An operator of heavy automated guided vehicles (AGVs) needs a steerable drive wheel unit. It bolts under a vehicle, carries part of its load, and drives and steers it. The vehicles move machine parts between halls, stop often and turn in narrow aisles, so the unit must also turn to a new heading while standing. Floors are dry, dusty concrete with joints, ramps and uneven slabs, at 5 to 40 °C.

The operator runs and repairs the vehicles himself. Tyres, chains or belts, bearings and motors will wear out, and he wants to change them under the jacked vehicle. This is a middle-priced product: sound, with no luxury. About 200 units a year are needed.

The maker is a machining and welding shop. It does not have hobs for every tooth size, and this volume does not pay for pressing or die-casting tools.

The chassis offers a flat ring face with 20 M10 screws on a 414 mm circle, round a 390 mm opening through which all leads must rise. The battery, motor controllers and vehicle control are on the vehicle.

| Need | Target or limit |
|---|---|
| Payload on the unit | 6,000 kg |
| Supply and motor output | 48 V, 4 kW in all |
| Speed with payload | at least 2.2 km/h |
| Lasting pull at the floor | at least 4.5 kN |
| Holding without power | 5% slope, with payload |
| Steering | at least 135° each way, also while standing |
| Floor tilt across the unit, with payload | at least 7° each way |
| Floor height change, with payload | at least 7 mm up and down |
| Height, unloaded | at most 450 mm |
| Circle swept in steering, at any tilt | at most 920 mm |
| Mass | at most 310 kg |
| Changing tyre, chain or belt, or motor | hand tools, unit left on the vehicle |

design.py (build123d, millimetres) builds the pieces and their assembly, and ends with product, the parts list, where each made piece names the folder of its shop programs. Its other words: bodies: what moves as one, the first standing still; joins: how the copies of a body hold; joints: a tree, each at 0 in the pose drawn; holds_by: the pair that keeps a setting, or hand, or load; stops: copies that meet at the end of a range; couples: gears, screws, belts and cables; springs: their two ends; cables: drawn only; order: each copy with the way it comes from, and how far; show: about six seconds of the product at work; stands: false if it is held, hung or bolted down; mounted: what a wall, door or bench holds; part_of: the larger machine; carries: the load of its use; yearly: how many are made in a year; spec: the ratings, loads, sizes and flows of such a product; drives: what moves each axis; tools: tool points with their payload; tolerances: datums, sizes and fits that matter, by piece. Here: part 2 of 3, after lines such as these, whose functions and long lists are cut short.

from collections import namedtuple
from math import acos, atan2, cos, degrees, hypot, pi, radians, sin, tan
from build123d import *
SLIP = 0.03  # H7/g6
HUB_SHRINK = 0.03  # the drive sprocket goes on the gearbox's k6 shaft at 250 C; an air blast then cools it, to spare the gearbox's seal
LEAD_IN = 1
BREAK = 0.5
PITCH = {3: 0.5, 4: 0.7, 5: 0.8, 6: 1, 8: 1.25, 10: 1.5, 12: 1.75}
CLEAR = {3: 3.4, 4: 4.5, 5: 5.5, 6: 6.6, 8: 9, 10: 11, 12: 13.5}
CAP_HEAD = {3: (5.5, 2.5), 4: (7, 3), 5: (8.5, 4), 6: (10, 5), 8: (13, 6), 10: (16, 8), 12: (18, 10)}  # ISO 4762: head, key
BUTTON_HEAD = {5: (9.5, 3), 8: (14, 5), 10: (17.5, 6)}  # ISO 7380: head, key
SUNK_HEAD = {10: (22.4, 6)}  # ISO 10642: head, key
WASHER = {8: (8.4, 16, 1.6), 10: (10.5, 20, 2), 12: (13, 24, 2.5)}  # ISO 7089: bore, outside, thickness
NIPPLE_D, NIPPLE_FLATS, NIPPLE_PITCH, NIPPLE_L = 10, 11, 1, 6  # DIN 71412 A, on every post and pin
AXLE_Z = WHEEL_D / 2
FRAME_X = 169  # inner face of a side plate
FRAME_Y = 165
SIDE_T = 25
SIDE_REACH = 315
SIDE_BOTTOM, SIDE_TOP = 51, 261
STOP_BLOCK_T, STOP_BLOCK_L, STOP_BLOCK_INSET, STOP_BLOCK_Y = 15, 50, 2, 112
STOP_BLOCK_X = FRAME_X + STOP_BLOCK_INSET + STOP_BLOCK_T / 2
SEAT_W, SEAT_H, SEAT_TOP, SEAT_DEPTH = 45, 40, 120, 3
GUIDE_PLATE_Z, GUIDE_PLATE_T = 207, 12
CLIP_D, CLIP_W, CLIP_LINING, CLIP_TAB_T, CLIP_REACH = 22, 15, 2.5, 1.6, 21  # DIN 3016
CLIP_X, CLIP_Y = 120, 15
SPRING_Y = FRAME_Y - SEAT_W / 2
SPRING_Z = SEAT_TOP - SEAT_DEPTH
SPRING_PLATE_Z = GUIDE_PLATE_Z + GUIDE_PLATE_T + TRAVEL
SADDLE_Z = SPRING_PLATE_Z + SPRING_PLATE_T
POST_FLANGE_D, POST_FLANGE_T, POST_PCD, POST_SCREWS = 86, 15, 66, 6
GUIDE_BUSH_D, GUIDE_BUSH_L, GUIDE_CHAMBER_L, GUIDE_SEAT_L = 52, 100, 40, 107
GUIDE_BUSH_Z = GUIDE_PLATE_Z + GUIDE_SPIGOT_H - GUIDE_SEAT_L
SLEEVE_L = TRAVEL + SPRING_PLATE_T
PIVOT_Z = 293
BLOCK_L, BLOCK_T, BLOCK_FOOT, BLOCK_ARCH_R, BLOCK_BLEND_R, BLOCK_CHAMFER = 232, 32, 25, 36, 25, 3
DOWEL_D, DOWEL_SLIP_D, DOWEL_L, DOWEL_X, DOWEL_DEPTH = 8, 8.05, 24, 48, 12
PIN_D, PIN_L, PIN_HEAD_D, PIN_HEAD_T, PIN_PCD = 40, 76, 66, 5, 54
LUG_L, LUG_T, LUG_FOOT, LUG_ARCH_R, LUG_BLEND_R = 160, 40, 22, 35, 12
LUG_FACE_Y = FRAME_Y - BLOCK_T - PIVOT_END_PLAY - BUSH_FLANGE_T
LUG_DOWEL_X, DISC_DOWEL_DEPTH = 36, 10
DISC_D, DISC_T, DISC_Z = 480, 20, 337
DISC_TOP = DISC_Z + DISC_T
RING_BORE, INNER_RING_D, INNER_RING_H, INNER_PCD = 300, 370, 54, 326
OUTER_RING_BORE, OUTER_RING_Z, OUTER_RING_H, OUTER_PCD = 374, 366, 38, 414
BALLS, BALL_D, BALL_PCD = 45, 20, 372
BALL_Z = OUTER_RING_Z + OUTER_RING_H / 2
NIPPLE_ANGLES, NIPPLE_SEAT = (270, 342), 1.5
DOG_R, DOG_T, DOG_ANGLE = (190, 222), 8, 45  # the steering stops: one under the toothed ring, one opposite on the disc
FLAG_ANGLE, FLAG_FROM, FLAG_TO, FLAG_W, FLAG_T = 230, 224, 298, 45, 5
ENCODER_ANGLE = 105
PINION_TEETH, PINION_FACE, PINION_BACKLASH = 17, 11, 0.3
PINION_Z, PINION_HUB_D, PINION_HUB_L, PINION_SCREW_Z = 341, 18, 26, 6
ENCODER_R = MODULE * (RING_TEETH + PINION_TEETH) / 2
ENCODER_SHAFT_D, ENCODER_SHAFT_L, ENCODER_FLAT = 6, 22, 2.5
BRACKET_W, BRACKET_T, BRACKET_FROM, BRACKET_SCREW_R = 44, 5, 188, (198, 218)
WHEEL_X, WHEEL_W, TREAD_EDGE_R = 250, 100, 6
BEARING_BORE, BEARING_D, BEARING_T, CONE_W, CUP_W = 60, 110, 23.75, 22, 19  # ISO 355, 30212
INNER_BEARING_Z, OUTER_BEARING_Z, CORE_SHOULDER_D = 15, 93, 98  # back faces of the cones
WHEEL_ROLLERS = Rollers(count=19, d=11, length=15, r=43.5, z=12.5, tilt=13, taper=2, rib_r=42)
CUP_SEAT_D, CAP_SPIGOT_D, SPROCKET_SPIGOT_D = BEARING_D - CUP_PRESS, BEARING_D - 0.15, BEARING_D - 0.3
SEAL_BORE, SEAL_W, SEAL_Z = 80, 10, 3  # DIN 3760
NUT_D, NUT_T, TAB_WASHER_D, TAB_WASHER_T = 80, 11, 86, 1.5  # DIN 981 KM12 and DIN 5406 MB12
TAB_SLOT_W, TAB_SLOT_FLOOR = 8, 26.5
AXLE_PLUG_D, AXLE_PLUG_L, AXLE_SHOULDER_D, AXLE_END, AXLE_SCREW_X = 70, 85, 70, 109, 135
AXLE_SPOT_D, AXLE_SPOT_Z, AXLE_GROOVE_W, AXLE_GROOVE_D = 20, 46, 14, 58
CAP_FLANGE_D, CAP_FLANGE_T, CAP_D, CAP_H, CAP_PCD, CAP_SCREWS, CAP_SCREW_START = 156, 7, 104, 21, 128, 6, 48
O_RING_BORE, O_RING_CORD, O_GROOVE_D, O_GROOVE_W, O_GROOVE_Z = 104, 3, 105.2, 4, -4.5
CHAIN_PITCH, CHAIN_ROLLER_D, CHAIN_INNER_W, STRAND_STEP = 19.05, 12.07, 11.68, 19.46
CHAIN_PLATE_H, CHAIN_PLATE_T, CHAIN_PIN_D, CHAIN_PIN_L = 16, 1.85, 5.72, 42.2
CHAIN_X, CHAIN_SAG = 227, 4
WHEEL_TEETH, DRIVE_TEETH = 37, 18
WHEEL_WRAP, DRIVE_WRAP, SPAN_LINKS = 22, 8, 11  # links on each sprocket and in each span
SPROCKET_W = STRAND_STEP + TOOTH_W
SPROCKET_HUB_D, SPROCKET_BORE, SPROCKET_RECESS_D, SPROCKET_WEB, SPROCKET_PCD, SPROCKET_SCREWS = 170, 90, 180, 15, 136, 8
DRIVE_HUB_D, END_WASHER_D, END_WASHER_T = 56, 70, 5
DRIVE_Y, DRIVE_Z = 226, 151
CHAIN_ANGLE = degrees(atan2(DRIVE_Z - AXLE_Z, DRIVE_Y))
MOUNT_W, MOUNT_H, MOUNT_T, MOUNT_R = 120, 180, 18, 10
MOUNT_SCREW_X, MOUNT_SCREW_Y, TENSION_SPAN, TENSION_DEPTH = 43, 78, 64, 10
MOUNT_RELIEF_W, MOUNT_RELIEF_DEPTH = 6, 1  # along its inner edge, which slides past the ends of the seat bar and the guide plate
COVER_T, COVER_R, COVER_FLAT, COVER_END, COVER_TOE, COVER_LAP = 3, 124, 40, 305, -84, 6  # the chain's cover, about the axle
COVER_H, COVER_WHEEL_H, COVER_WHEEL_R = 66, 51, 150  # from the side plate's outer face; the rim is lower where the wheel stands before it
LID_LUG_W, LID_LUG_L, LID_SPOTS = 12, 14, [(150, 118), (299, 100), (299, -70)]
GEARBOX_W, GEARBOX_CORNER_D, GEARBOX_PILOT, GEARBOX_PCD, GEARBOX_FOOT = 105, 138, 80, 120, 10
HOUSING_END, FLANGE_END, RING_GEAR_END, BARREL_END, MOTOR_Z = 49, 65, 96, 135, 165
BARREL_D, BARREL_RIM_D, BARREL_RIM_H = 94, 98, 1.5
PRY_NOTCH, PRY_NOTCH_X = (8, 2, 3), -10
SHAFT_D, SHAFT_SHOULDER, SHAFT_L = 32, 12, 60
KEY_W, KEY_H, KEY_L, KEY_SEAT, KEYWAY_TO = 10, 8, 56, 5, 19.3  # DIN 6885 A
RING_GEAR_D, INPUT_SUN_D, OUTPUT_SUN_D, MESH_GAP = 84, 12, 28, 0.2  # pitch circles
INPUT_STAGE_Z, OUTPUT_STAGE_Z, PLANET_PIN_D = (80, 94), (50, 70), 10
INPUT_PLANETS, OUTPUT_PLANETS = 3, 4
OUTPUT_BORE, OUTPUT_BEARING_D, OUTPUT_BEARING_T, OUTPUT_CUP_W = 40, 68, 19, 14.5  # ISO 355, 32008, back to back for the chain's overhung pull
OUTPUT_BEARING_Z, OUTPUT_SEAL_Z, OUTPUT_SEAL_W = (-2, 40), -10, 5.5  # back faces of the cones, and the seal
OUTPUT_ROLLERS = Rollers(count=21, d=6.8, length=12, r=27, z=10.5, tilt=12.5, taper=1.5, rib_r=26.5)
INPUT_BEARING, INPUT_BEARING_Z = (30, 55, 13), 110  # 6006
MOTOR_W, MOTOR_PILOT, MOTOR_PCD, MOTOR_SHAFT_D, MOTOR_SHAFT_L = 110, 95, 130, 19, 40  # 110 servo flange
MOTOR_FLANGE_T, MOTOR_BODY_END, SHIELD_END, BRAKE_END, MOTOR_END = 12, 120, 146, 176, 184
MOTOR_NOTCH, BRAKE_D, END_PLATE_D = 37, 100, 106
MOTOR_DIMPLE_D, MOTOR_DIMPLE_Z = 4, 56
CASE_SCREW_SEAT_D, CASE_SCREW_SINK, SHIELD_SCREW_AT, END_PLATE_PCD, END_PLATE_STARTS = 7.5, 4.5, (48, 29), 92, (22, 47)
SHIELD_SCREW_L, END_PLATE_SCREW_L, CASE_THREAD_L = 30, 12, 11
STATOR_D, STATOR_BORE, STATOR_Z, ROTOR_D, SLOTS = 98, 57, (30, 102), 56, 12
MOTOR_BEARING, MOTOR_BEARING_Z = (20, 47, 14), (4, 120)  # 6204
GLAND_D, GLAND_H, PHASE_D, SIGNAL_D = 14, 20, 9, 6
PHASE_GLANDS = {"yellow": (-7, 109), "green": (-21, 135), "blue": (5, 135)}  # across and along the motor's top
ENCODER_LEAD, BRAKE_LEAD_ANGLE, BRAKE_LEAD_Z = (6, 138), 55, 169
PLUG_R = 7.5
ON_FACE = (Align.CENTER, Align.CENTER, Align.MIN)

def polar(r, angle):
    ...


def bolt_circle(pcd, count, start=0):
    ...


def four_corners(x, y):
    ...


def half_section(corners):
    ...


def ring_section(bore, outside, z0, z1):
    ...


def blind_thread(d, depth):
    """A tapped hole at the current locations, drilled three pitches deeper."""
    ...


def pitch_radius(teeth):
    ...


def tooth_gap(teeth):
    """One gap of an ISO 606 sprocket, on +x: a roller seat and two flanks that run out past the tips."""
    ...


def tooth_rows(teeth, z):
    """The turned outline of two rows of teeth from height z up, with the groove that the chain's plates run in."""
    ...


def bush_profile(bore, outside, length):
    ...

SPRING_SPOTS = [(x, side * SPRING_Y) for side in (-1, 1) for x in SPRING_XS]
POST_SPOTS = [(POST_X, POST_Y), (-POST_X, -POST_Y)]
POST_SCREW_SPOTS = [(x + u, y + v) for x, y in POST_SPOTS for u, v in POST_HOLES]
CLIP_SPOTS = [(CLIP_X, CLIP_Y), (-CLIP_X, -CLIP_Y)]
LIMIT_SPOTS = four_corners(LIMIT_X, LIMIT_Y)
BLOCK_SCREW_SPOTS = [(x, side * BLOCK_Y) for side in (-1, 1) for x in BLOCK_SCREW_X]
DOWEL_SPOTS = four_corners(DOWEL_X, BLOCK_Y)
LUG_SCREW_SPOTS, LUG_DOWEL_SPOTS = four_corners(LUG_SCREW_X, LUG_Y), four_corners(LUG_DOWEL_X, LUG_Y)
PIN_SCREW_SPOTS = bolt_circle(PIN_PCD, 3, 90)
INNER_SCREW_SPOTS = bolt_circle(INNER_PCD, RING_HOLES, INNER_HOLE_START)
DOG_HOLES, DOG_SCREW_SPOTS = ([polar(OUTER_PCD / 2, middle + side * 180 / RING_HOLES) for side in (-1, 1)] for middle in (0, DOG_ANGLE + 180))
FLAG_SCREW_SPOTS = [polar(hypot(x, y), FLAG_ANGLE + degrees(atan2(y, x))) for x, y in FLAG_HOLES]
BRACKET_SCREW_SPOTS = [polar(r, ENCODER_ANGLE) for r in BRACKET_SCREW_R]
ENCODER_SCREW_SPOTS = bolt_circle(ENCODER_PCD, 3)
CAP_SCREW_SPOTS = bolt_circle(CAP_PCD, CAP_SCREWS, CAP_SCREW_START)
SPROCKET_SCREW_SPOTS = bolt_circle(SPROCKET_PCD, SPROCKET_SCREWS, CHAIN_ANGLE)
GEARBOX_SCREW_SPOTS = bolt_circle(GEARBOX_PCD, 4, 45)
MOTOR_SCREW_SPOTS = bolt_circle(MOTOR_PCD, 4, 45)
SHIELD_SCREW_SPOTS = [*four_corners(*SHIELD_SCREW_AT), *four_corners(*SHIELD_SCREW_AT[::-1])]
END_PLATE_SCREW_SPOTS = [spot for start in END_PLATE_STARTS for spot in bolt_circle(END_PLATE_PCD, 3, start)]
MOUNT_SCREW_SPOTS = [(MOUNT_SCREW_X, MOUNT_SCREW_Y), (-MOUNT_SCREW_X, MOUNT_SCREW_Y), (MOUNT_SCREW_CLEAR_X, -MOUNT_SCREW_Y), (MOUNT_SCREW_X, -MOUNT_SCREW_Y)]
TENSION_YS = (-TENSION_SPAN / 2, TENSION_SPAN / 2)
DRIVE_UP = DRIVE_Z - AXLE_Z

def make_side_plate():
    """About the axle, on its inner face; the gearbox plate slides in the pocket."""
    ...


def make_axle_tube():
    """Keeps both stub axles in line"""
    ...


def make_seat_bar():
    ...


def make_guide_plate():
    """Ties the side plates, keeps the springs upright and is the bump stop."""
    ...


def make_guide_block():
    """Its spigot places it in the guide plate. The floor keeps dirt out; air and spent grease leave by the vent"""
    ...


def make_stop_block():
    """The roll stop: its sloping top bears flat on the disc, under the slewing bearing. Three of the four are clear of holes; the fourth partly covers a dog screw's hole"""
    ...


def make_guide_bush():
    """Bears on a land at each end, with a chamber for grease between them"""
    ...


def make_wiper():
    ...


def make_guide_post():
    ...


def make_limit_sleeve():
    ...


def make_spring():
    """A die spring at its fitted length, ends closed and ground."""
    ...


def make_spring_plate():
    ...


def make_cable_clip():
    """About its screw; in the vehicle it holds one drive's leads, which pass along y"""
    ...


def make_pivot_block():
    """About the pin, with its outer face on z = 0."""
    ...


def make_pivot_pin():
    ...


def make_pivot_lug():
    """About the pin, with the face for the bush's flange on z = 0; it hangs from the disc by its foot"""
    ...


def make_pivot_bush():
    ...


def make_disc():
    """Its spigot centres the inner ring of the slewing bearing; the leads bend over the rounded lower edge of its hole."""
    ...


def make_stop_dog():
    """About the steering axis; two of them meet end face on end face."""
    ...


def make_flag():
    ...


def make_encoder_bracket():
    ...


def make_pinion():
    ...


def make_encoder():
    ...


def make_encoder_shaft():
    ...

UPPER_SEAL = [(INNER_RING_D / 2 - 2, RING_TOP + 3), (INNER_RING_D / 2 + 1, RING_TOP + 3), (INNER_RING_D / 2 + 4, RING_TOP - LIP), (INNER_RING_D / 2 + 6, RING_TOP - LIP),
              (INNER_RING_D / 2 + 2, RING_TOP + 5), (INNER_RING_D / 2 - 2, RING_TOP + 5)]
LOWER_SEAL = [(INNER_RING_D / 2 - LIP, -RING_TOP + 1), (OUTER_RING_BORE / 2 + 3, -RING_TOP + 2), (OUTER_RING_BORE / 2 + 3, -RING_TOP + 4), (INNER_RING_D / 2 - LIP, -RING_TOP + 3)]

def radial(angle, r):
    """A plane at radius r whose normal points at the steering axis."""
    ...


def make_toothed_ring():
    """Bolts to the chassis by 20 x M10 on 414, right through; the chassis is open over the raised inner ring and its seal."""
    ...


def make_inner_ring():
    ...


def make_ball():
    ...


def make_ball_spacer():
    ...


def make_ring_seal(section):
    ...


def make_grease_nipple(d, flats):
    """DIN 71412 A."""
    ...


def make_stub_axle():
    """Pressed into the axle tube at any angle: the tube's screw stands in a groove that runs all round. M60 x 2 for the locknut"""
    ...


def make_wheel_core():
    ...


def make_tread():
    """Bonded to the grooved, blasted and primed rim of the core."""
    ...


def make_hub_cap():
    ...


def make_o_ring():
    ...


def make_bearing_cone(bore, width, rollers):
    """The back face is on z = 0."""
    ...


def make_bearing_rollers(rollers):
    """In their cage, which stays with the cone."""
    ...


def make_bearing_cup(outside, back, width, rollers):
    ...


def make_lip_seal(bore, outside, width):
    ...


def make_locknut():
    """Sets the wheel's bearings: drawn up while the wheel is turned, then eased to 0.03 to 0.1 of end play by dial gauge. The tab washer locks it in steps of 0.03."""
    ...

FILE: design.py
def make_tab_washer():
    """Its inner tab lies in the axle's slot, and one outer tab is drawn as bent into a slot of the tightened nut."""
    tabs, tab_w, bend = 17, 6.5, NUT_D / 2 - 1
    with BuildPart() as washer:
        with BuildSketch():
            Circle(36.5)
            with PolarLocations(TAB_WASHER_D / 2 - 4, tabs - 1, 360 / tabs, 360 - 360 / tabs):
                Rectangle(8, tab_w)
            Rectangle(bend, tab_w, align=(Align.MIN, Align.CENTER))
            Circle(BEARING_BORE / 2 + 0.1, mode=Mode.SUBTRACT)
            with Locations((0, -TAB_SLOT_FLOOR - 0.5)):
                Rectangle(TAB_SLOT_W - 0.2, 5, align=(Align.CENTER, Align.MAX))
        extrude(amount=TAB_WASHER_T)
        with Locations((bend - TAB_WASHER_T / 2, 0)):
            Box(TAB_WASHER_T, tab_w, 6, align=ON_FACE)
    return washer.part


# ---- Chain drive

WHEEL_ROW_Z = CHAIN_X - SPROCKET_W / 2 - WHEEL_X
DRIVE_ROW_Z = CHAIN_X - SPROCKET_W / 2 - FRAME_X - SHAFT_SHOULDER
DRIVE_SPROCKET_L = DRIVE_ROW_Z + SPROCKET_W
DRIVE_BORE = SHAFT_D - HUB_SHRINK
WHEEL_GAP_START = 180 + CHAIN_ANGLE


def wheel_sprocket_profile():
    face, spigot = WHEEL_ROW_Z + SPROCKET_W, SPROCKET_SPIGOT_D / 2
    return [(SPROCKET_BORE / 2, -SPROCKET_WEB, BREAK), (SPROCKET_RECESS_D / 2, -SPROCKET_WEB), (SPROCKET_RECESS_D / 2, WHEEL_ROW_Z, LEAD_IN), *tooth_rows(WHEEL_TEETH, WHEEL_ROW_Z),
            (SPROCKET_HUB_D / 2, face), (SPROCKET_HUB_D / 2, 0, BREAK), (spigot, 0), (spigot, SEAL_Z, BREAK), (SPROCKET_BORE / 2, SEAL_Z, BREAK)]


def make_wheel_sprocket():
    """Its spigot centres it in the wheel and holds the hub seal in."""
    with BuildPart() as sprocket:
        revolve(half_section(wheel_sprocket_profile()))
        with BuildSketch(Plane.XY.offset(WHEEL_ROW_Z)):
            with PolarLocations(0, WHEEL_TEETH, WHEEL_GAP_START):
                add(tooth_gap(WHEEL_TEETH))
        extrude(amount=SPROCKET_W, mode=Mode.SUBTRACT)
        with Locations(*SPROCKET_SCREW_SPOTS):
            Hole(CLEAR[10] / 2)
    return sprocket.part


def drive_sprocket_profile():
    return [(DRIVE_BORE / 2, 0, LEAD_IN), (DRIVE_HUB_D / 2, 0, LEAD_IN), (DRIVE_HUB_D / 2, DRIVE_ROW_Z), *tooth_rows(DRIVE_TEETH, DRIVE_ROW_Z), (DRIVE_BORE / 2, DRIVE_SPROCKET_L, BREAK)]


def make_drive_sprocket():
    """Shrunk on the shaft: the fit carries the peak torque both ways, and the key backs it."""
    with BuildPart() as sprocket:
        revolve(half_section(drive_sprocket_profile()))
        with BuildSketch(Plane.XY.offset(DRIVE_ROW_Z)):
            with PolarLocations(0, DRIVE_TEETH):
                add(tooth_gap(DRIVE_TEETH))
        extrude(amount=SPROCKET_W, mode=Mode.SUBTRACT)
        Box(KEYWAY_TO, KEY_W, DRIVE_SPROCKET_L, align=(Align.MIN, Align.CENTER, Align.MIN), mode=Mode.SUBTRACT)
    return sprocket.part


def end_washer_outline():
    with BuildSketch() as outline:
        Circle(END_WASHER_D / 2)
        Circle(CLEAR[10] / 2, mode=Mode.SUBTRACT)
    return outline.sketch


def make_end_washer():
    with BuildPart() as washer:
        extrude(end_washer_outline(), END_WASHER_T)
    return washer.part


def chain_pins():
    """Round the drive sprocket, along the taut span, round the wheel's sprocket and back along the slack span."""
    wrap = lambda teeth, links, centre, middle: [Vector(centre, 0) + Vector(polar(pitch_radius(teeth), middle + 360 / teeth * (i - links / 2))) for i in range(links + 1)]
    span = lambda a, b, sag: [a + (b - a) * (t := i / SPAN_LINKS) - Vector(0, 4 * sag * t * (1 - t)) for i in range(1, SPAN_LINKS)]
    small, large = wrap(DRIVE_TEETH, DRIVE_WRAP, hypot(DRIVE_Y, DRIVE_UP), 0), wrap(WHEEL_TEETH, WHEEL_WRAP, 0, 180)
    return small + span(small[-1], large[0], 0) + large + span(large[-1], small[0], CHAIN_SAG)


def chain_link(outer):
    """An inner link has waisted plates and rollers, an outer link plates and pins."""
    ends = [(-CHAIN_PITCH / 2, 0), (CHAIN_PITCH / 2, 0)]
    offset = (CHAIN_INNER_W + CHAIN_PLATE_T) / 2 + outer * (CHAIN_PLATE_T + 0.1)
    with BuildPart() as link:
        with BuildSketch(*[Plane.XY.offset(strand * STRAND_STEP / 2 + side * offset) for strand in (-1, 1) for side in (-1, 1)]):
            SlotCenterToCenter(CHAIN_PITCH, CHAIN_PLATE_H - 3.5)
            with Locations(*ends):
                Circle(CHAIN_PLATE_H / 2)
        extrude(amount=CHAIN_PLATE_T / 2, both=True)
        with Locations(*ends):
            if outer:
                Cylinder(CHAIN_PIN_D / 2, CHAIN_PIN_L)
            else:
                with Locations((0, 0, -STRAND_STEP / 2), (0, 0, STRAND_STEP / 2)):
                    Cylinder(CHAIN_ROLLER_D / 2, CHAIN_INNER_W)
    return link.part


def make_chain():
    pins = chain_pins()
    links = [Location((a + b) / 2, (0, 0, degrees(atan2(b.Y - a.Y, b.X - a.X)))) for a, b in zip(pins, pins[1:] + pins[:1])]
    with BuildPart() as chain:
        for outer in (0, 1):
            with Locations(*links[outer::2]):
                add(chain_link(outer), clean=False)
    return chain.part


TENSION_THREAD_L = 22


def mount_outline():
    with BuildSketch() as outline:
        RectangleRounded(MOUNT_W, MOUNT_H, MOUNT_R)
    return outline.sketch


def make_gearbox_plate():
    """The gearbox sits on z = 0; the tension screws enter at +x."""
    with BuildPart() as plate:
        extrude(mount_outline(), MOUNT_T)
        with Locations((-MOUNT_W / 2, 0)):
            Box(MOUNT_RELIEF_W, MOUNT_H, MOUNT_RELIEF_DEPTH, align=(Align.MIN, Align.CENTER, Align.MIN), mode=Mode.SUBTRACT)
        with Locations(Rot(180, 0, 0)):
            CounterSinkHole(GEARBOX_PILOT / 2, GEARBOX_PILOT / 2 + BREAK, counter_sink_angle=90)
        for spots, d in ((GEARBOX_SCREW_SPOTS, 8), (MOUNT_SCREW_SPOTS, 10)):
            with Locations(*spots):
                Hole(d / 2)
        with Locations(Plane.YZ.offset(MOUNT_W / 2)), Locations(*[(y, TENSION_DEPTH) for y in TENSION_YS]):
            blind_thread(8, TENSION_THREAD_L)
    return plate.part


def cover_outline(grow=0):
    """Round the chain and the clamp screws, about the axle."""
    r, end = COVER_R + grow, COVER_END + grow
    with BuildSketch() as outline:
        with BuildLine():
            CenterArc((0, 0), r, 90, 180)
            Polyline((0, -r), (COVER_FLAT, -r), (end, COVER_TOE - grow), (end, r), (0, r))
        make_face()
    return outline.sketch


def make_chain_rim():
    """Stands on the side plate's outer face; its web closes the gaps above and below the plate."""
    low, high = SIDE_BOTTOM - AXLE_Z + COVER_LAP, SIDE_TOP - AXLE_Z - COVER_LAP
    with BuildPart() as rim:
        extrude(cover_outline(COVER_T), COVER_H)
        with BuildSketch(Plane.XY.offset(COVER_T)):
            add(cover_outline())
        extrude(amount=COVER_H, mode=Mode.SUBTRACT)
        with BuildSketch():
            add(cover_outline())
            with Locations((0, (low + high) / 2)):
                Rectangle(3 * COVER_END, high - low, mode=Mode.INTERSECT)
        extrude(amount=COVER_T, mode=Mode.SUBTRACT)
        with Locations((0, 0, COVER_WHEEL_H)):
            Cylinder(COVER_WHEEL_R, COVER_H, align=ON_FACE, mode=Mode.SUBTRACT)
    return rim.part


def make_lid_lug():
    with BuildPart() as lug:
        Box(LID_LUG_W, LID_LUG_W, LID_LUG_L, align=(Align.CENTER, Align.CENTER, Align.MAX))
        Hole(6 / 2)
    return lug.part


def chain_lid_outline():
    with BuildSketch() as outline:
        add(cover_outline(COVER_T))
        Circle(COVER_WHEEL_R, mode=Mode.SUBTRACT)
        with Locations(*LID_SPOTS):
            Circle(CLEAR[6] / 2, mode=Mode.SUBTRACT)
    return outline.sketch


def make_chain_lid():
    with BuildPart() as lid:
        extrude(chain_lid_outline(), COVER_T)
    return lid.part


# ---- Planetary gearbox, bought; its gears are drawn at their pitch circles

def square_with_corners(width, corner_d):
    with BuildSketch() as outline:
        Rectangle(width, width)
        Circle(corner_d / 2, mode=Mode.INTERSECT)
    return outline.sketch


def make_gearbox_housing():
    seat = OUTPUT_BEARING_D / 2
    with BuildPart() as housing:
        extrude(square_with_corners(GEARBOX_W, GEARBOX_CORNER_D), HOUSING_END)
        revolve(half_section([(0, -10), ((GEARBOX_PILOT - SLIP) / 2, -10, LEAD_IN), ((GEARBOX_PILOT - SLIP) / 2, 0), (0, 0)]))
        first, second = OUTPUT_BEARING_Z[0] + OUTPUT_BEARING_T, OUTPUT_BEARING_Z[1] - OUTPUT_BEARING_T
        revolve(half_section([(0, -10), (seat, -10), (seat, first), (seat - 3, first), (seat - 3, second), (seat, second), (seat, 41), (RING_GEAR_D / 2, 41), (RING_GEAR_D / 2, HOUSING_END),
                              (0, HOUSING_END)]), mode=Mode.SUBTRACT)
        with BuildSketch(Plane.XY.offset(GEARBOX_FOOT)):
            with PolarLocations(GEARBOX_PCD / 2 + 10, 4, 45):
                SlotCenterToCenter(20, 20)
        extrude(amount=HOUSING_END, mode=Mode.SUBTRACT)
        with Locations(*GEARBOX_SCREW_SPOTS):
            Hole(CLEAR[8] / 2)
    return housing.part


def make_gearbox_flange():
    """With the heads of the four screws that close the gearbox."""
    with BuildPart() as flange:
        with BuildSketch(Plane.XY.offset(HOUSING_END)):
            add(square_with_corners(GEARBOX_W, 126))
            Circle(RING_GEAR_D / 2, mode=Mode.SUBTRACT)
        extrude(amount=FLANGE_END - HOUSING_END)
        revolve(ring_section(BARREL_D, BARREL_RIM_D, FLANGE_END, FLANGE_END + BARREL_RIM_H))
        with BuildSketch(Plane.XY.offset(FLANGE_END)):
            with PolarLocations(55, 4, 45):
                Circle(5)
                RegularPolygon(2.5, 6, major_radius=False, mode=Mode.SUBTRACT)
        extrude(amount=7)
    return flange.part


def make_ring_gear():
    with BuildPart() as ring:
        revolve(half_section([(RING_GEAR_D / 2, FLANGE_END), (BARREL_D / 2, FLANGE_END), (BARREL_D / 2, RING_GEAR_END, BREAK), (RING_GEAR_D / 2, RING_GEAR_END)]))
    return ring.part


def make_input_housing():
    seat = INPUT_BEARING[1] / 2
    with BuildPart() as housing:
        revolve(half_section([(38, RING_GEAR_END), (BARREL_D / 2, RING_GEAR_END, BREAK), (BARREL_D / 2, BARREL_END), (seat, BARREL_END), (seat, INPUT_BEARING_Z), (seat - 3, INPUT_BEARING_Z),
                              (seat - 3, INPUT_BEARING_Z - 6), (38, INPUT_BEARING_Z - 6)]))
    return housing.part


ADAPTER_THREAD_L = 16


def make_motor_adapter():
    with BuildPart() as adapter:
        with BuildSketch(Plane.XY.offset(BARREL_END)):
            add(square_with_corners(MOTOR_W, 146))
        extrude(amount=MOTOR_Z - BARREL_END)
        revolve(half_section([(28, BARREL_END), (MOTOR_W / 2 + 1, BARREL_END), (74, BARREL_END + 7), (74, MOTOR_Z), (MOTOR_PILOT / 2, MOTOR_Z), (MOTOR_PILOT / 2, MOTOR_Z - 6), (28, MOTOR_Z - 6)]),
                mode=Mode.INTERSECT)
        with Locations(*[(x, y, MOTOR_Z) for x, y in MOTOR_SCREW_SPOTS]):
            Hole(8 / 2, ADAPTER_THREAD_L)
        with Locations((COLLAR_SCREW.position.X, MOTOR_W / 2, COLLAR_SCREW.position.Z)):  # the plug over the clamp screw
            Cylinder(6, 2, rotation=(90, 0, 0))
        with Locations((PRY_NOTCH_X, MOTOR_W / 2, MOTOR_Z)):
            Box(*PRY_NOTCH, align=(Align.CENTER, Align.MAX, Align.MAX), mode=Mode.SUBTRACT)
    return adapter.part


def planet_radius(sun_d):
    return (RING_GEAR_D + sun_d) / 4


def make_output_shaft():
    """With the second stage's carrier; the key lies toward +x."""
    r, journal, end = SHAFT_D / 2, OUTPUT_BORE / 2, -SHAFT_SHOULDER - SHAFT_L
    (z0, z1), (front, rear) = OUTPUT_STAGE_Z, OUTPUT_BEARING_Z
    with BuildPart() as shaft:
        revolve(half_section([(0, end), (r, end, LEAD_IN), (r, -SHAFT_SHOULDER), (journal, -SHAFT_SHOULDER), (journal, rear), (journal + 4, rear), (journal + 4, z0 - 8), (37, z0 - 8), (37, z0 - 1),
                              (0, z0 - 1)]))
        revolve(ring_section(OUTPUT_BORE, OUTPUT_BORE + 8, front - 2, front))
        with Locations((0, 0, z0 - 1)), PolarLocations(planet_radius(OUTPUT_SUN_D), OUTPUT_PLANETS):
            Cylinder(PLANET_PIN_D / 2, z1 - z0 + 1, align=ON_FACE)
        with BuildSketch(Plane.YZ.offset(SHAFT_D / 2 - KEY_SEAT)):
            with Locations((0, end + SHAFT_L / 2)):
                SlotOverall(KEY_L, KEY_W, rotation=90)
        extrude(amount=KEY_H, mode=Mode.SUBTRACT)
        with Locations((0, 0, end)):
            Hole(10 / 2, 28)
    return shaft.part


def make_key():
    with BuildPart() as key:
        with BuildSketch(Plane.YZ):
            SlotOverall(KEY_L, KEY_W, rotation=90)
        extrude(amount=KEY_H)
    return key.part


def make_planet(sun_d, stage):
    """With its needle rollers."""
    with BuildPart() as planet:
        revolve(half_section(bush_profile(PLANET_PIN_D, (RING_GEAR_D - sun_d) / 2 - MESH_GAP, stage[1] - stage[0])))
    return planet.part


def make_first_carrier():
    """Carries the first stage's planets and the second stage's sun."""
    (z0, z1), sun = INPUT_STAGE_Z, OUTPUT_SUN_D / 2
    with BuildPart() as carrier:
        revolve(half_section([(0, OUTPUT_STAGE_Z[0] - 1), (4, OUTPUT_STAGE_Z[0] - 1), (4, OUTPUT_STAGE_Z[0]), (sun, OUTPUT_STAGE_Z[0]), (sun, z0 - 9), (35, z0 - 9), (35, z0 - 1), (0, z0 - 1)]))
        with Locations((0, 0, z0 - 1)), PolarLocations(planet_radius(INPUT_SUN_D), INPUT_PLANETS):
            Cylinder(PLANET_PIN_D / 2, z1 - z0 + 1, align=ON_FACE)
    return carrier.part


COLLAR_SEAT = 6
COLLAR_SCREW = Pos(15, COLLAR_SEAT, MOTOR_Z - 18) * Rot(-90, 0, 0)


def make_input_shaft():
    """The first sun, and the collar that clamps the motor's shaft."""
    sun, journal, floor, top = INPUT_SUN_D / 2, INPUT_BEARING[0] / 2, MOTOR_Z - MOTOR_SHAFT_L - 1, MOTOR_Z - 9
    with BuildPart() as shaft:
        revolve(half_section([(0, INPUT_STAGE_Z[0] - 1), (sun, INPUT_STAGE_Z[0] - 1, BREAK), (sun, 98), (journal, 98), (journal, top - 18), (23, top - 18), (23, top),
                              (MOTOR_SHAFT_D / 2, top, BREAK), (MOTOR_SHAFT_D / 2, floor), (0, floor)]))
        with Locations((0, 0, top)):
            Box(24, 1.5, 25, align=(Align.MIN, Align.CENTER, Align.MAX), mode=Mode.SUBTRACT)
        with Locations(COLLAR_SCREW):
            Cylinder(4.5, 20, align=ON_FACE, mode=Mode.SUBTRACT)
            Hole(CLEAR[5] / 2, COLLAR_SEAT)
            Hole(5 / 2, 22)
    return shaft.part


def make_bearing_outer(bore, outside, width):
    """A deep-groove bearing's outer ring, with its balls."""
    pitch, ball = (bore + outside) / 4, 0.15 * (outside - bore)
    with BuildPart() as ring:
        revolve(ring_section(2 * pitch + 1.2 * ball, outside, 0, width))
        with Locations((0, 0, width / 2)), PolarLocations(pitch, 9):
            Sphere(ball)
    return ring.part


def make_bearing_inner(bore, outside, width):
    pitch, ball = (bore + outside) / 4, 0.15 * (outside - bore)
    with BuildPart() as ring:
        revolve(ring_section(bore, 2 * pitch - 1.2 * ball, 0, width))
        with Locations((0, 0, width / 2)):
            Torus(pitch, ball + 0.02, mode=Mode.SUBTRACT)
    return ring.part


# ---- Servo motor, bought; +y is its top and -x faces away from the frame

MOTOR_SEAL = (MOTOR_BEARING[0], 35, 7)


def motor_outline():
    """Square, with a notch along each corner for the mounting screws."""
    with BuildSketch() as outline:
        Rectangle(MOTOR_W, MOTOR_W)
        with Locations(*four_corners(MOTOR_NOTCH + 15, MOTOR_NOTCH + 15)):
            RectangleRounded(30, 30, 7, mode=Mode.SUBTRACT)
        chamfer([v for v in outline.vertices() if max(abs(v.X), abs(v.Y)) > MOTOR_W / 2 - 0.01], 2)
    return outline.sketch


def make_motor_flange():
    seat, z = MOTOR_BEARING[1] / 2, MOTOR_BEARING_Z[0]
    with BuildPart() as flange:
        with BuildSketch():
            RectangleRounded(MOTOR_W, MOTOR_W, 7)
            Circle(seat + 5, mode=Mode.SUBTRACT)
            with Locations(*MOTOR_SCREW_SPOTS):
                Circle(CLEAR[8] / 2, mode=Mode.SUBTRACT)
        extrude(amount=MOTOR_FLANGE_T)
        pilot = (MOTOR_PILOT - SLIP) / 2
        revolve(half_section([(MOTOR_SEAL[1] / 2, -5), (pilot, -5, BREAK), (pilot, 0), (seat + 5, 0), (seat + 5, z + MOTOR_BEARING[2]), (seat, z + MOTOR_BEARING[2]), (seat, z), (MOTOR_SEAL[1] / 2, z)]))
    return flange.part


def make_motor_body():
    """A ribbed aluminium extrusion."""
    with BuildPart() as body:
        with BuildSketch(Plane.XY.offset(MOTOR_FLANGE_T)):
            add(motor_outline())
            Circle(STATOR_D / 2, mode=Mode.SUBTRACT)
            with Locations(*[spot for y in (11, 16, 21, 26) for spot in four_corners(MOTOR_W / 2, y)]):
                Rectangle(5, 2.5, mode=Mode.SUBTRACT)
            with Locations(*four_corners(20, MOTOR_W / 2)):
                Rectangle(2, 3, mode=Mode.SUBTRACT)
            with Locations(*four_corners(MOTOR_NOTCH, MOTOR_NOTCH + 10), *four_corners(MOTOR_NOTCH + 10, MOTOR_NOTCH)):
                Rectangle(1.2, 1.2, mode=Mode.SUBTRACT)
        extrude(amount=MOTOR_BODY_END - MOTOR_FLANGE_T)
        with Locations(Plane.XZ.offset(-MOTOR_W / 2)):
            with Locations(PHASE_GLANDS["yellow"]):
                Hole(PHASE_D / 2 + 1, 9)
            with Locations((0, MOTOR_DIMPLE_Z)):
                Hole(MOTOR_DIMPLE_D / 2, 1)
        with Locations((0, 0, MOTOR_BODY_END)), Locations(*SHIELD_SCREW_SPOTS):
            Hole(4 / 2, CASE_THREAD_L)
    return body.part


def make_rear_shield():
    """Holds the rear bearing and covers the encoder."""
    seat, z = MOTOR_BEARING[1] / 2, MOTOR_BEARING_Z[1] + MOTOR_BEARING[2]
    with BuildPart() as shield:
        with BuildSketch(Plane.XY.offset(MOTOR_BODY_END)):
            add(motor_outline())
        extrude(amount=SHIELD_END - MOTOR_BODY_END)
        revolve(half_section([(0, MOTOR_BODY_END), (seat, MOTOR_BODY_END), (seat, z), (seat - 4, z), (seat - 4, z + 2), (38, z + 2), (38, SHIELD_END), (0, SHIELD_END)]), mode=Mode.SUBTRACT)
        revolve(ring_section(2 * seat + 12, STATOR_D, MOTOR_BODY_END, z - 2), mode=Mode.SUBTRACT)
        with Locations((0, 0, SHIELD_END)), Locations(*SHIELD_SCREW_SPOTS):
            CounterBoreHole(CLEAR[4] / 2, CASE_SCREW_SEAT_D / 2, CASE_SCREW_SINK)
        with Locations(Plane.XZ.offset(-MOTOR_W / 2)), Locations(PHASE_GLANDS["green"], PHASE_GLANDS["blue"]):
            Hole(PHASE_D / 2 + 1, 14)
        with Locations(Plane.YZ.offset(-MOTOR_W / 2)), Locations(ENCODER_LEAD):
            Hole(SIGNAL_D / 2 + 0.5, 20)
    return shield.part


def make_stator():
    with BuildPart() as stator:
        with BuildSketch(Plane.XY.offset(STATOR_Z[0])):
            Circle(STATOR_D / 2)
            Circle(STATOR_BORE / 2, mode=Mode.SUBTRACT)
            with PolarLocations(37, SLOTS):
                Rectangle(13, 9, mode=Mode.SUBTRACT)
        extrude(amount=STATOR_Z[1] - STATOR_Z[0])
    return stator.part


def make_winding():
    with BuildPart() as winding:
        with BuildSketch(Plane.XY.offset(STATOR_Z[0])):
            with PolarLocations(37, SLOTS):
                Rectangle(12.4, 8.4)
        extrude(amount=STATOR_Z[1] - STATOR_Z[0])
        for z in (STATOR_Z[0] - 11, STATOR_Z[1]):
            revolve(half_section([(30, z, 2), (45, z, 2), (45, z + 11, 2), (30, z + 11, 2)]))
    return winding.part


def make_rotor():
    """Shaft, core and magnets, with the square hub that drives the brake disc."""
    r, journal, (z0, z1) = MOTOR_SHAFT_D / 2, MOTOR_BEARING[0] / 2, STATOR_Z
    front, rear = MOTOR_BEARING_Z[0] + MOTOR_BEARING[2], MOTOR_BEARING_Z[1]
    with BuildPart() as rotor:
        revolve(half_section([(0, -MOTOR_SHAFT_L), (r, -MOTOR_SHAFT_L, LEAD_IN), (r, -6), (journal, -6), (journal, front), (13, front), (13, z0), (ROTOR_D / 2, z0), (ROTOR_D / 2, z1), (13, z1),
                              (13, rear), (journal, rear), (journal, SHIELD_END + 5), (0, SHIELD_END + 5)]))
        with Locations((0, 0, (z0 + z1) / 2)), PolarLocations(ROTOR_D / 2, 10):
            Box(6, 2, z1 - z0, mode=Mode.SUBTRACT)
        with Locations((0, 0, SHIELD_END + 5)):
            Box(14, 14, 7, align=ON_FACE)
    return rotor.part


def make_motor_encoder():
    """The board that reads the magnet ring."""
    z = SHIELD_END - 5
    with BuildPart() as board:
        revolve(ring_section(24, 76, z, z + 1.6))
        with Locations((-30, ENCODER_LEAD[0], z)):
            Box(6, 12, 4.5, align=(Align.CENTER, Align.CENTER, Align.MAX))
    return board.part


def make_encoder_ring():
    with BuildPart() as ring:
        revolve(ring_section(MOTOR_BEARING[0], 36, SHIELD_END - 9, SHIELD_END - 6))
    return ring.part


BRAKE_DISC_Z = (SHIELD_END + 5, SHIELD_END + 11)


def make_brake():
    """Friction plate, armature and magnet body; springs close it when the coil is off."""
    z0, z1 = BRAKE_DISC_Z
    with BuildPart() as brake:
        revolve(half_section([(14, SHIELD_END), (BRAKE_D / 2, SHIELD_END), (BRAKE_D / 2, z0 - 0.5), (BRAKE_D / 2 - 1, z0), (BRAKE_D / 2, z0 + 0.5), (BRAKE_D / 2, BRAKE_END), (39, BRAKE_END),
                              (39, z1 + 6), (25, z1 + 6), (25, BRAKE_END), (14, BRAKE_END), (14, z1 + 0.1), (42, z1 + 0.1), (42, z0 - 0.1), (14, z0 - 0.1)]))
        with Locations(Location((0, 0, BRAKE_LEAD_Z), (0, 0, BRAKE_LEAD_ANGLE))), Locations(Plane.YZ.offset(BRAKE_D / 2)):
            Hole(SIGNAL_D / 2 + 0.5, 13)
        with Locations((0, 0, BRAKE_END)), Locations(*END_PLATE_SCREW_SPOTS):
            Hole(4 / 2, CASE_THREAD_L)
    return brake.part


def make_brake_coil():
    with BuildPart() as coil:
        revolve(ring_section(50, 77, BRAKE_DISC_Z[1] + 6, BRAKE_END))
    return coil.part


def make_brake_disc():
    with BuildPart() as disc:
        revolve(ring_section(0, 80, *BRAKE_DISC_Z))
        with Locations((0, 0, BRAKE_DISC_Z[0])):
            Box(14, 14, 7, align=ON_FACE, mode=Mode.SUBTRACT)
    return disc.part


def make_end_plate():
    with BuildPart() as plate:
        revolve(half_section([(0, BRAKE_END), (END_PLATE_D / 2, BRAKE_END), (END_PLATE_D / 2, MOTOR_END, LEAD_IN), (0, MOTOR_END)]))
        with Locations((0, 0, MOTOR_END)), Locations(*END_PLATE_SCREW_SPOTS):
            CounterBoreHole(CLEAR[4] / 2, CASE_SCREW_SEAT_D / 2, CASE_SCREW_SINK)
    return plate.part


def make_gland(bore):
    """A spring strain relief."""
    r = bore / 2 + (GLAND_D - PHASE_D) / 2
    coils = [corner for z in range(5, GLAND_H, 3) for corner in ((r - 1, z), (r, z + 1), (r, z + 2))]
    with BuildPart() as gland:
        revolve(half_section([(bore / 2, 0), (r + 1, 0), (r + 1, 5), *coils, (r - 1, GLAND_H), (bore / 2, GLAND_H)]))
    return gland.part


def make_cable_lug():
    """DIN 46234, 10 mm2, for an M8 stud; the barrel points to -x."""
    with BuildPart() as lug:
        with BuildSketch():
            SlotOverall(26, 14)
            with Locations((6, 0)):
                Circle(4.2, mode=Mode.SUBTRACT)
        extrude(amount=1.5)
        with Locations((-14, 0, 5)):
            Cylinder(5, 14, rotation=(0, 90, 0))
    return lug.part


def make_plug():
    """A keyed M12 plug; its cable leaves toward -x."""
    with BuildPart() as plug:
        with BuildSketch():
            Polygon((-21, 0), (22, 0), (22, 6), (14, 6), (14, PLUG_R), (2, PLUG_R), (2, 6.5), (-12, 6.5), (-21, 4), align=None)
        revolve(axis=Axis.X)
    return plug.part


# ---- Standard fasteners

def hex_socket(key, z):
    with BuildSketch(Plane.XY.offset(z)) as socket:
        RegularPolygon(key / 2, 6, major_radius=False)
    return socket.sketch


def make_cap_screw(d, length):
    head, key = CAP_HEAD[d]
    with BuildPart() as screw:
        revolve(half_section([(0, -length), (d / 2, -length, min(0.6, 0.12 * d)), (d / 2, 0), (head / 2, 0), (head / 2, d, d / 10), (0, d)]))
        extrude(hex_socket(key, d), -0.55 * d, mode=Mode.SUBTRACT)
    return screw.part


def make_button_screw(d, length):
    (head, key), high = BUTTON_HEAD[d], 0.55 * d
    with BuildPart() as screw:
        with BuildSketch(Plane.XZ):
            with BuildLine():
                Polyline((0.2 * head, high), (0, high), (0, -length), (d / 2 - 0.6, -length), (d / 2, 0.6 - length), (d / 2, 0), (head / 2, 0), (head / 2, 0.15 * high))
                RadiusArc((head / 2, 0.15 * high), (0.2 * head, high), -0.6 * head)
            make_face()
        revolve()
        extrude(hex_socket(key, high), -0.6 * high, mode=Mode.SUBTRACT)
    return screw.part


def make_sunk_screw(d, length):
    head, key = SUNK_HEAD[d]
    with BuildPart() as screw:
        revolve(half_section([(0, -length), (d / 2, -length, d / 10), (d / 2, (d - head) / 2), (head / 2, 0), (0, 0)]))
        extrude(hex_socket(key, 0), -0.44 * d, mode=Mode.SUBTRACT)
    return screw.part


def make_set_screw(d, length):
    with BuildPart() as screw:
        revolve(half_section([(0, -length), (d / 2, -length, 0.12 * d), (d / 2, 0), (0, 0)]))
        extrude(hex_socket(d / 2, 0), -0.45 * d, mode=Mode.SUBTRACT)
    return screw.part


def make_washer(d):
    bore, outside, thick = WASHER[d]
    with BuildPart() as washer:
        revolve(ring_section(bore, outside, 0, thick))
    return washer.part


def make_dowel(d, length):
    with BuildPart() as dowel:
        revolve(half_section([(0, 0), (d / 2, 0, d / 10), (d / 2, length, d / 10), (0, length)]))
    return dowel.part


# ---- Places. The left half is the right half turned about the steering axis.

HALVES = (Rot(0, 0, 0), Rot(0, 0, 180))
FLIP = Rot(0, 180, 0)
OUTWARD = Plane.YZ.location
SIDE = Pos(FRAME_X, 0, AXLE_Z) * OUTWARD
COVER = SIDE * Pos(0, 0, SIDE_T)
WHEEL = Pos(WHEEL_X, 0, AXLE_Z) * OUTWARD
MOUNT = Pos(FRAME_X, DRIVE_Y, DRIVE_Z) * OUTWARD
GEARBOX = MOUNT * FLIP
OUTPUT = GEARBOX * Rot(0, 0, 180 - CHAIN_ANGLE)
MOTOR = GEARBOX * Pos(0, 0, MOTOR_Z)
PIVOT = Pos(0, -FRAME_Y, PIVOT_Z) * Plane.XZ.location
LUG = Pos(0, -LUG_FACE_Y, PIVOT_Z) * Plane.XZ.location * Rot(0, 0, 180)
RACE = Pos(0, 0, BALL_Z)
DOGS = (Pos(0, 0, OUTER_RING_Z) * Rot(0, 0, DOG_ANGLE) * Rot(180, 0, 0), Pos(0, 0, DISC_TOP) * Rot(0, 0, DOG_ANGLE + 180))
ENCODER = Rot(0, 0, ENCODER_ANGLE) * Pos(ENCODER_R, 0, DISC_Z - BRACKET_T)
PINION_TURN = Rot(0, 0, 180 / PINION_TEETH)
PINION = ENCODER * Pos(0, 0, PINION_Z - DISC_Z + BRACKET_T) * PINION_TURN
WHEEL_BEARINGS = (WHEEL * Pos(0, 0, INNER_BEARING_Z), WHEEL * Pos(0, 0, OUTER_BEARING_Z) * FLIP)
OUTPUT_BEARINGS = (GEARBOX * Pos(0, 0, OUTPUT_BEARING_Z[0]), GEARBOX * Pos(0, 0, OUTPUT_BEARING_Z[1]) * FLIP)
LEAD_ENDS = [Pos(x, 550, 0) * Rot(0, 0, 90) for x in (-270, -250, -230, -190, -210, -290)]  # three phases, encoder, brake, steering encoder


def both(piece, *places):
    """The copies of a piece in the right half, then those in the left."""
    return [half * place * piece for half in HALVES for place in places]


def at(place, spots, z=0, flip=False):
    return [place * Pos(x, y, z) * (FLIP if flip else Pos()) for x, y in spots]


def along(place, *heights):
    return [place * Pos(0, 0, z) for z in heights]


def each(piece, places):
    return [place * piece for place in places]


if __name__ == "__main__":
    m8_screw, m10_screw, m12_screw, m12_washer = make_cap_screw(8, 25), make_cap_screw(10, 30), make_cap_screw(12, 40), make_washer(12)
    m6_screw, dowel, nipple = make_cap_screw(6, 16), make_dowel(DOWEL_D, DOWEL_L), make_grease_nipple(NIPPLE_D, NIPPLE_FLATS)
    assembly = Compound(children=[
        RACE * make_toothed_ring(),  # Toothed ring-1
        RACE * make_inner_ring(),  # Inner ring-1
        *each(make_ball(), at(RACE, bolt_circle(BALL_PCD, BALLS))),  # Ring ball
        *each(make_ball_spacer(), [RACE * Rot(0, 0, (i + 0.5) * 360 / BALLS) * Pos(BALL_PCD / 2 * cos(pi / BALLS), 0) * Rot(90, 0, 0) for i in range(BALLS)]),  # Ball spacer
        RACE * make_ring_seal(UPPER_SEAL),  # Upper ring seal-1
        RACE * make_ring_seal(LOWER_SEAL),  # Lower ring seal-1
        *each(make_grease_nipple(6, 7), [RACE * radial(angle, RING_BORE / 2 + NIPPLE_SEAT).location for angle in NIPPLE_ANGLES]),  # Grease nipple
        *each(make_stop_dog(), DOGS),  # Stop dog
        *each(make_sunk_screw(10, 20), [place for dog in DOGS for place in at(dog, DOG_HOLES, DOG_T)]),  # Dog screw
        Pos(0, 0, DISC_Z) * make_disc(),  # Disc-1
        *each(make_cap_screw(10, 40), at(Pos(), INNER_SCREW_SPOTS, DISC_Z, flip=True)),  # Ring screw
        Rot(0, 0, FLAG_ANGLE) * Pos(0, 0, DISC_TOP) * make_flag(),  # Flag-1
        *each(make_button_screw(5, 16), at(Pos(), FLAG_SCREW_SPOTS, DISC_TOP + FLAG_T)),  # Flag screw
        ENCODER * make_encoder_bracket(),  # Encoder bracket-1
        *each(m6_screw, at(Pos(), BRACKET_SCREW_SPOTS, DISC_Z - BRACKET_T, flip=True)),  # Bracket screw
        ENCODER * make_encoder(),  # Steering encoder-1
        ENCODER * PINION_TURN * make_encoder_shaft(),  # Steering encoder shaft-1

        *each(make_cap_screw(3, 10), at(ENCODER, ENCODER_SCREW_SPOTS, BRACKET_T)),  # Encoder screw
        PINION * make_pinion(),  # Encoder pinion-1
        PINION * Pos(ENCODER_FLAT + 6, 0, PINION_SCREW_Z) * OUTWARD * make_set_screw(4, 6),  # Pinion set screw-1
        *both(make_pivot_lug(), LUG),  # Pivot lug
        *both(make_pivot_bush(), LUG),  # Pivot bush
        *each(dowel, at(Pos(), LUG_DOWEL_SPOTS, DISC_Z + DISC_DOWEL_DEPTH - DOWEL_L)),  # Lug dowel
        *each(m12_washer, at(Pos(), LUG_SCREW_SPOTS, DISC_Z - LUG_FOOT, flip=True)),  # Lug washer
        *each(m12_screw, at(Pos(), LUG_SCREW_SPOTS, DISC_Z - LUG_FOOT - WASHER[12][2], flip=True)),  # Lug screw
        *both(make_pivot_block(), PIVOT),  # Pivot block
        *both(make_pivot_pin(), PIVOT),  # Pivot pin
        *both(make_cap_screw(5, 16), *at(PIVOT, PIN_SCREW_SPOTS, PIN_HEAD_T)),  # Pin screw
        *both(nipple, *along(PIVOT, PIN_HEAD_T)),  # Pin nipple
        *each(dowel, at(Pos(), DOWEL_SPOTS, SADDLE_Z + DOWEL_DEPTH - DOWEL_L)),  # Block dowel
        *each(m12_washer, at(Pos(), BLOCK_SCREW_SPOTS, SADDLE_Z + BLOCK_FOOT)),  # Block washer
        *each(m12_screw, at(Pos(), BLOCK_SCREW_SPOTS, SADDLE_Z + BLOCK_FOOT + WASHER[12][2])),  # Block screw
        Pos(0, 0, SPRING_PLATE_Z) * make_spring_plate(),  # Spring plate-1
        *each(make_guide_post(), at(Pos(), POST_SPOTS, SADDLE_Z)),  # Guide post
        *each(m10_screw, at(Pos(), POST_SCREW_SPOTS, SADDLE_Z + POST_FLANGE_T)),  # Post screw
        *each(nipple, at(Pos(), POST_SPOTS, SADDLE_Z + POST_FLANGE_T)),  # Post nipple
        *both(make_cable_clip(), Pos(CLIP_X, CLIP_Y, SADDLE_Z)),  # Cable clip
        *each(m6_screw, at(Pos(), CLIP_SPOTS, SADDLE_Z + CLIP_TAB_T)),  # Clip screw
        *each(make_spring(), at(Pos(), SPRING_SPOTS, SPRING_Z)),  # Spring
        *each(make_limit_sleeve(), at(Pos(), LIMIT_SPOTS, SADDLE_Z - SLEEVE_L)),  # Limit sleeve
        *each(m12_washer, at(Pos(), LIMIT_SPOTS, SADDLE_Z)),  # Limit washer
        *each(make_cap_screw(12, 50), at(Pos(), LIMIT_SPOTS, SADDLE_Z + WASHER[12][2])),  # Limit screw
        *both(make_side_plate(), SIDE),  # Side plate
        Pos(0, 0, AXLE_Z) * OUTWARD * make_axle_tube(),  # Axle tube-1
        *both(make_seat_bar(), Pos(0, -SPRING_Y, SEAT_TOP)),  # Seat bar
        Pos(0, 0, GUIDE_PLATE_Z) * make_guide_plate(),  # Guide plate-1
        *each(make_guide_block(), at(Pos(), POST_SPOTS, GUIDE_PLATE_Z)),  # Guide block
        *each(make_guide_bush(), at(Pos(), POST_SPOTS, GUIDE_BUSH_Z)),  # Guide bush
        *each(make_wiper(), at(Pos(), POST_SPOTS, GUIDE_BUSH_Z + GUIDE_BUSH_L)),  # Post wiper
        *both(make_stop_block(), *at(Pos(), [(STOP_BLOCK_X, -STOP_BLOCK_Y), (STOP_BLOCK_X, STOP_BLOCK_Y)], SIDE_TOP)),  # Stop block
        *both(make_stub_axle(), WHEEL),  # Stub axle
        *both(make_cap_screw(12, 16), Pos(AXLE_SCREW_X, 0, AXLE_Z - AXLE_SPOT_Z) * FLIP),  # Axle screw
        *both(make_bearing_cone(BEARING_BORE, CONE_W, WHEEL_ROLLERS), *WHEEL_BEARINGS),  # Wheel bearing cone
        *both(make_bearing_rollers(WHEEL_ROLLERS), *WHEEL_BEARINGS),  # Wheel bearing rollers
        *both(make_bearing_cup(BEARING_D, BEARING_T, CUP_W, WHEEL_ROLLERS), *WHEEL_BEARINGS),  # Wheel bearing cup
        *both(make_tab_washer(), *along(WHEEL, OUTER_BEARING_Z)),  # Tab washer
        *both(make_locknut(), *along(WHEEL, OUTER_BEARING_Z + TAB_WASHER_T)),  # Locknut
        *both(make_lip_seal(SEAL_BORE, BEARING_D, SEAL_W), *along(WHEEL, SEAL_Z)),  # Hub seal
        *both(make_wheel_core(), WHEEL),  # Wheel core
        *both(make_tread(), WHEEL),  # Tread
        *both(make_hub_cap(), *along(WHEEL, WHEEL_W)),  # Hub cap
        *both(make_o_ring(), *along(WHEEL, WHEEL_W + O_GROOVE_Z)),  # Cap seal
        *both(make_washer(8), *at(WHEEL, CAP_SCREW_SPOTS, WHEEL_W + CAP_FLANGE_T)),  # Cap washer
        *both(m8_screw, *at(WHEEL, CAP_SCREW_SPOTS, WHEEL_W + CAP_FLANGE_T + WASHER[8][2])),  # Cap screw
        *both(make_wheel_sprocket(), WHEEL),  # Wheel sprocket
        *both(m10_screw, *at(WHEEL, SPROCKET_SCREW_SPOTS, -SPROCKET_WEB, flip=True)),  # Sprocket screw
        *both(make_chain(), Pos(CHAIN_X, 0, AXLE_Z) * OUTWARD * Rot(0, 0, CHAIN_ANGLE)),  # Chain
        *both(make_chain_rim(), COVER),  # Chain rim
        *both(make_lid_lug(), *at(COVER, LID_SPOTS, COVER_H)),  # Lid lug
        *both(make_chain_lid(), *along(COVER, COVER_H)),  # Chain lid
        *both(m6_screw, *at(COVER, LID_SPOTS, COVER_H + COVER_T)),  # Lid screw
        *both(make_drive_sprocket(), MOUNT * Pos(0, 0, SHAFT_SHOULDER) * Rot(0, 0, CHAIN_ANGLE)),  # Drive sprocket
        *both(make_key(), OUTPUT * Pos(SHAFT_D / 2 - KEY_SEAT, 0, -SHAFT_SHOULDER - SHAFT_L / 2)),  # Key
        *both(make_end_washer(), *along(MOUNT, SHAFT_SHOULDER + DRIVE_SPROCKET_L)),  # End washer
        *both(m10_screw, *along(MOUNT, SHAFT_SHOULDER + DRIVE_SPROCKET_L + END_WASHER_T)),  # End screw, thread lock
        *both(make_gearbox_plate(), MOUNT),  # Gearbox plate
        *both(make_washer(10), *at(MOUNT, MOUNT_SCREW_SPOTS, SIDE_T)),  # Clamp washer
        *both(make_button_screw(10, 25), *at(MOUNT, MOUNT_SCREW_SPOTS, SIDE_T + WASHER[10][2])),  # Clamp screw
        *both(make_button_screw(8, 40), *[MOUNT * Pos(SIDE_REACH - DRIVE_Y, y, TENSION_DEPTH) * OUTWARD for y in TENSION_YS]),  # Tension screw
        *both(m8_screw, *at(GEARBOX, GEARBOX_SCREW_SPOTS, GEARBOX_FOOT)),  # Gearbox screw
        *both(make_gearbox_housing(), GEARBOX),  # Gearbox housing
        *both(make_gearbox_flange(), GEARBOX),  # Gearbox flange
        *both(make_ring_gear(), GEARBOX),  # Gearbox ring gear
        *both(make_input_housing(), GEARBOX),  # Gearbox input housing
        *both(make_motor_adapter(), GEARBOX),  # Gearbox adapter
        *both(make_lip_seal(OUTPUT_BORE, OUTPUT_BEARING_D, OUTPUT_SEAL_W), *along(GEARBOX, OUTPUT_SEAL_Z)),  # Gearbox seal
        *both(make_bearing_cup(OUTPUT_BEARING_D, OUTPUT_BEARING_T, OUTPUT_CUP_W, OUTPUT_ROLLERS), *OUTPUT_BEARINGS),  # Output bearing outer
        *both(make_bearing_cone(OUTPUT_BORE, OUTPUT_BEARING_T, OUTPUT_ROLLERS), *OUTPUT_BEARINGS),  # Output bearing inner
        *both(make_bearing_rollers(OUTPUT_ROLLERS), *OUTPUT_BEARINGS),  # Output bearing rollers
        *both(make_bearing_outer(*INPUT_BEARING), *along(GEARBOX, INPUT_BEARING_Z)),  # Input bearing outer
        *both(make_bearing_inner(*INPUT_BEARING), *along(GEARBOX, INPUT_BEARING_Z)),  # Input bearing inner
        *both(make_output_shaft(), OUTPUT),  # Output shaft
        *both(make_planet(OUTPUT_SUN_D, OUTPUT_STAGE_Z), *at(OUTPUT, bolt_circle(2 * planet_radius(OUTPUT_SUN_D), OUTPUT_PLANETS), OUTPUT_STAGE_Z[0])),  # Output planet
        *both(make_first_carrier(), GEARBOX),  # First carrier
        *both(make_planet(INPUT_SUN_D, INPUT_STAGE_Z), *at(GEARBOX, bolt_circle(2 * planet_radius(INPUT_SUN_D), INPUT_PLANETS), INPUT_STAGE_Z[0])),  # Input planet
        *both(make_input_shaft(), GEARBOX),  # Input sun
        *both(make_cap_screw(5, 16), GEARBOX * COLLAR_SCREW),  # Collar screw
        *both(m8_screw, *at(MOTOR, MOTOR_SCREW_SPOTS, MOTOR_FLANGE_T)),  # Motor screw
        *both(make_motor_flange(), MOTOR),  # Motor flange
        *both(make_motor_body(), MOTOR),  # Motor body
        *both(make_rear_shield(), MOTOR),  # Motor rear shield
        *both(make_stator(), MOTOR),  # Motor stator
        *both(make_winding(), MOTOR),  # Motor winding
        *both(make_rotor(), MOTOR),  # Motor rotor
        *both(make_lip_seal(*MOTOR_SEAL), *along(MOTOR, -4)),  # Motor seal
        *both(make_bearing_outer(*MOTOR_BEARING), *along(MOTOR, *MOTOR_BEARING_Z)),  # Motor bearing outer
        *both(make_bearing_inner(*MOTOR_BEARING), *along(MOTOR, *MOTOR_BEARING_Z)),  # Motor bearing inner
        *both(make_motor_encoder(), MOTOR),  # Motor encoder
        *both(make_encoder_ring(), MOTOR),  # Motor encoder ring
        *both(make_brake(), MOTOR),  # Brake
        *both(make_brake_coil(), MOTOR),  # Brake coil
        *both(make_brake_disc(), MOTOR),  # Brake disc
        *both(make_end_plate(), MOTOR),  # Motor end plate
        *both(make_cap_screw(4, SHIELD_SCREW_L), *at(MOTOR, SHIELD_SCREW_SPOTS, SHIELD_END - CASE_SCREW_SINK)),  # Shield screw
        *both(make_cap_screw(4, END_PLATE_SCREW_L), *at(MOTOR, END_PLATE_SCREW_SPOTS, MOTOR_END - CASE_SCREW_SINK)),  # End plate screw
        *both(make_gland(PHASE_D), *[MOTOR * Pos(x, MOTOR_W / 2, z) * Rot(-90, 0, 0) for x, z in PHASE_GLANDS.values()]),  # Phase gland
        *both(make_gland(SIGNAL_D), MOTOR * Pos(-MOTOR_W / 2, *ENCODER_LEAD) * Rot(0, -90, 0)),  # Signal gland
        *both(make_cable_lug(), *LEAD_ENDS[:3]),  # Phase lug
        *both(make_plug(), *along(LEAD_ENDS[3], PLUG_R)),  # Signal plug
        *both(make_plug(), *along(LEAD_ENDS[4], PLUG_R)),  # Brake plug
        LEAD_ENDS[5] * Pos(0, 0, PLUG_R) * make_plug(),  # CAN plug-1
    ])


# ---- The product

SIDES = ("right", "left")
BLACK, BLACK_CASE, RUBBER = "#2b2b2e paint", "#232326 paint", "black rubber"
SLEWING = "slewing bearing, four-point ball, 300 x 455 x 54, external gear m3.25 z138"
GEARBOX_UNIT = "planetary gearbox 105, heavy series, two stages, 32:1, 310 N m rated, 550 N m to start and brake, tapered roller output bearings for 9 kN at the chain, grease filled"
MOTOR_UNIT = "PMSM servo motor 110, 48 V 2 kW 3000 rpm 6.4 N m, with encoder and 24 V 10 N m brake"
ENCODER_UNIT = "absolute multi-turn encoder 38 mm, CANopen, 24 V 1 W"
URETHANE = "cast polyurethane elastomer, NDI-polyester, 95 Shore A; for 3200 kg a wheel at 2.5 km/h"
TAPER_BEARING = "tapered roller bearing 30212, 60 x 110 x 23.75"


def made(folder, material, finish=BLACK, **more):
    return {"folder": folder, "material": material, "finish": finish, **more}


def bought(name, material, finish, grams, **more):
    return {"bought": name, "material": material, "finish": finish, "grams": grams, **more}


def standard(name, finish="blackened steel"):
    return {"bought": name, "finish": finish}


def tapped(d, spots, z0, z1):
    return [{"male": False, "d": d, "pitch": PITCH[d], "from": [x, y, z0], "to": [x, y, z1]} for x, y in spots]


def shank(d, length, pitch=None):
    return [{"male": True, "d": d, "pitch": pitch or PITCH[d], "from": [0, 0, 0], "to": [0, 0, -length]}]


def copies(name, count, side=0):
    """The names of count copies; side 1 gives those of the left half."""
    return [f"{name}-{side * count + i + 1}" for i in range(count)]


def one(side, *names):
    return [f"{name}-{side + 1}" for name in names]


def turned(side, x, y, z):
    """A point or a direction of the right half, in the given half."""
    return [-x, -y, z] if side else [x, y, z]


def put(names, way=None, travel=None, **more):
    return {"put": names, **({"from": way} if way else {}), **({"travel": travel} if travel else {}), **more}
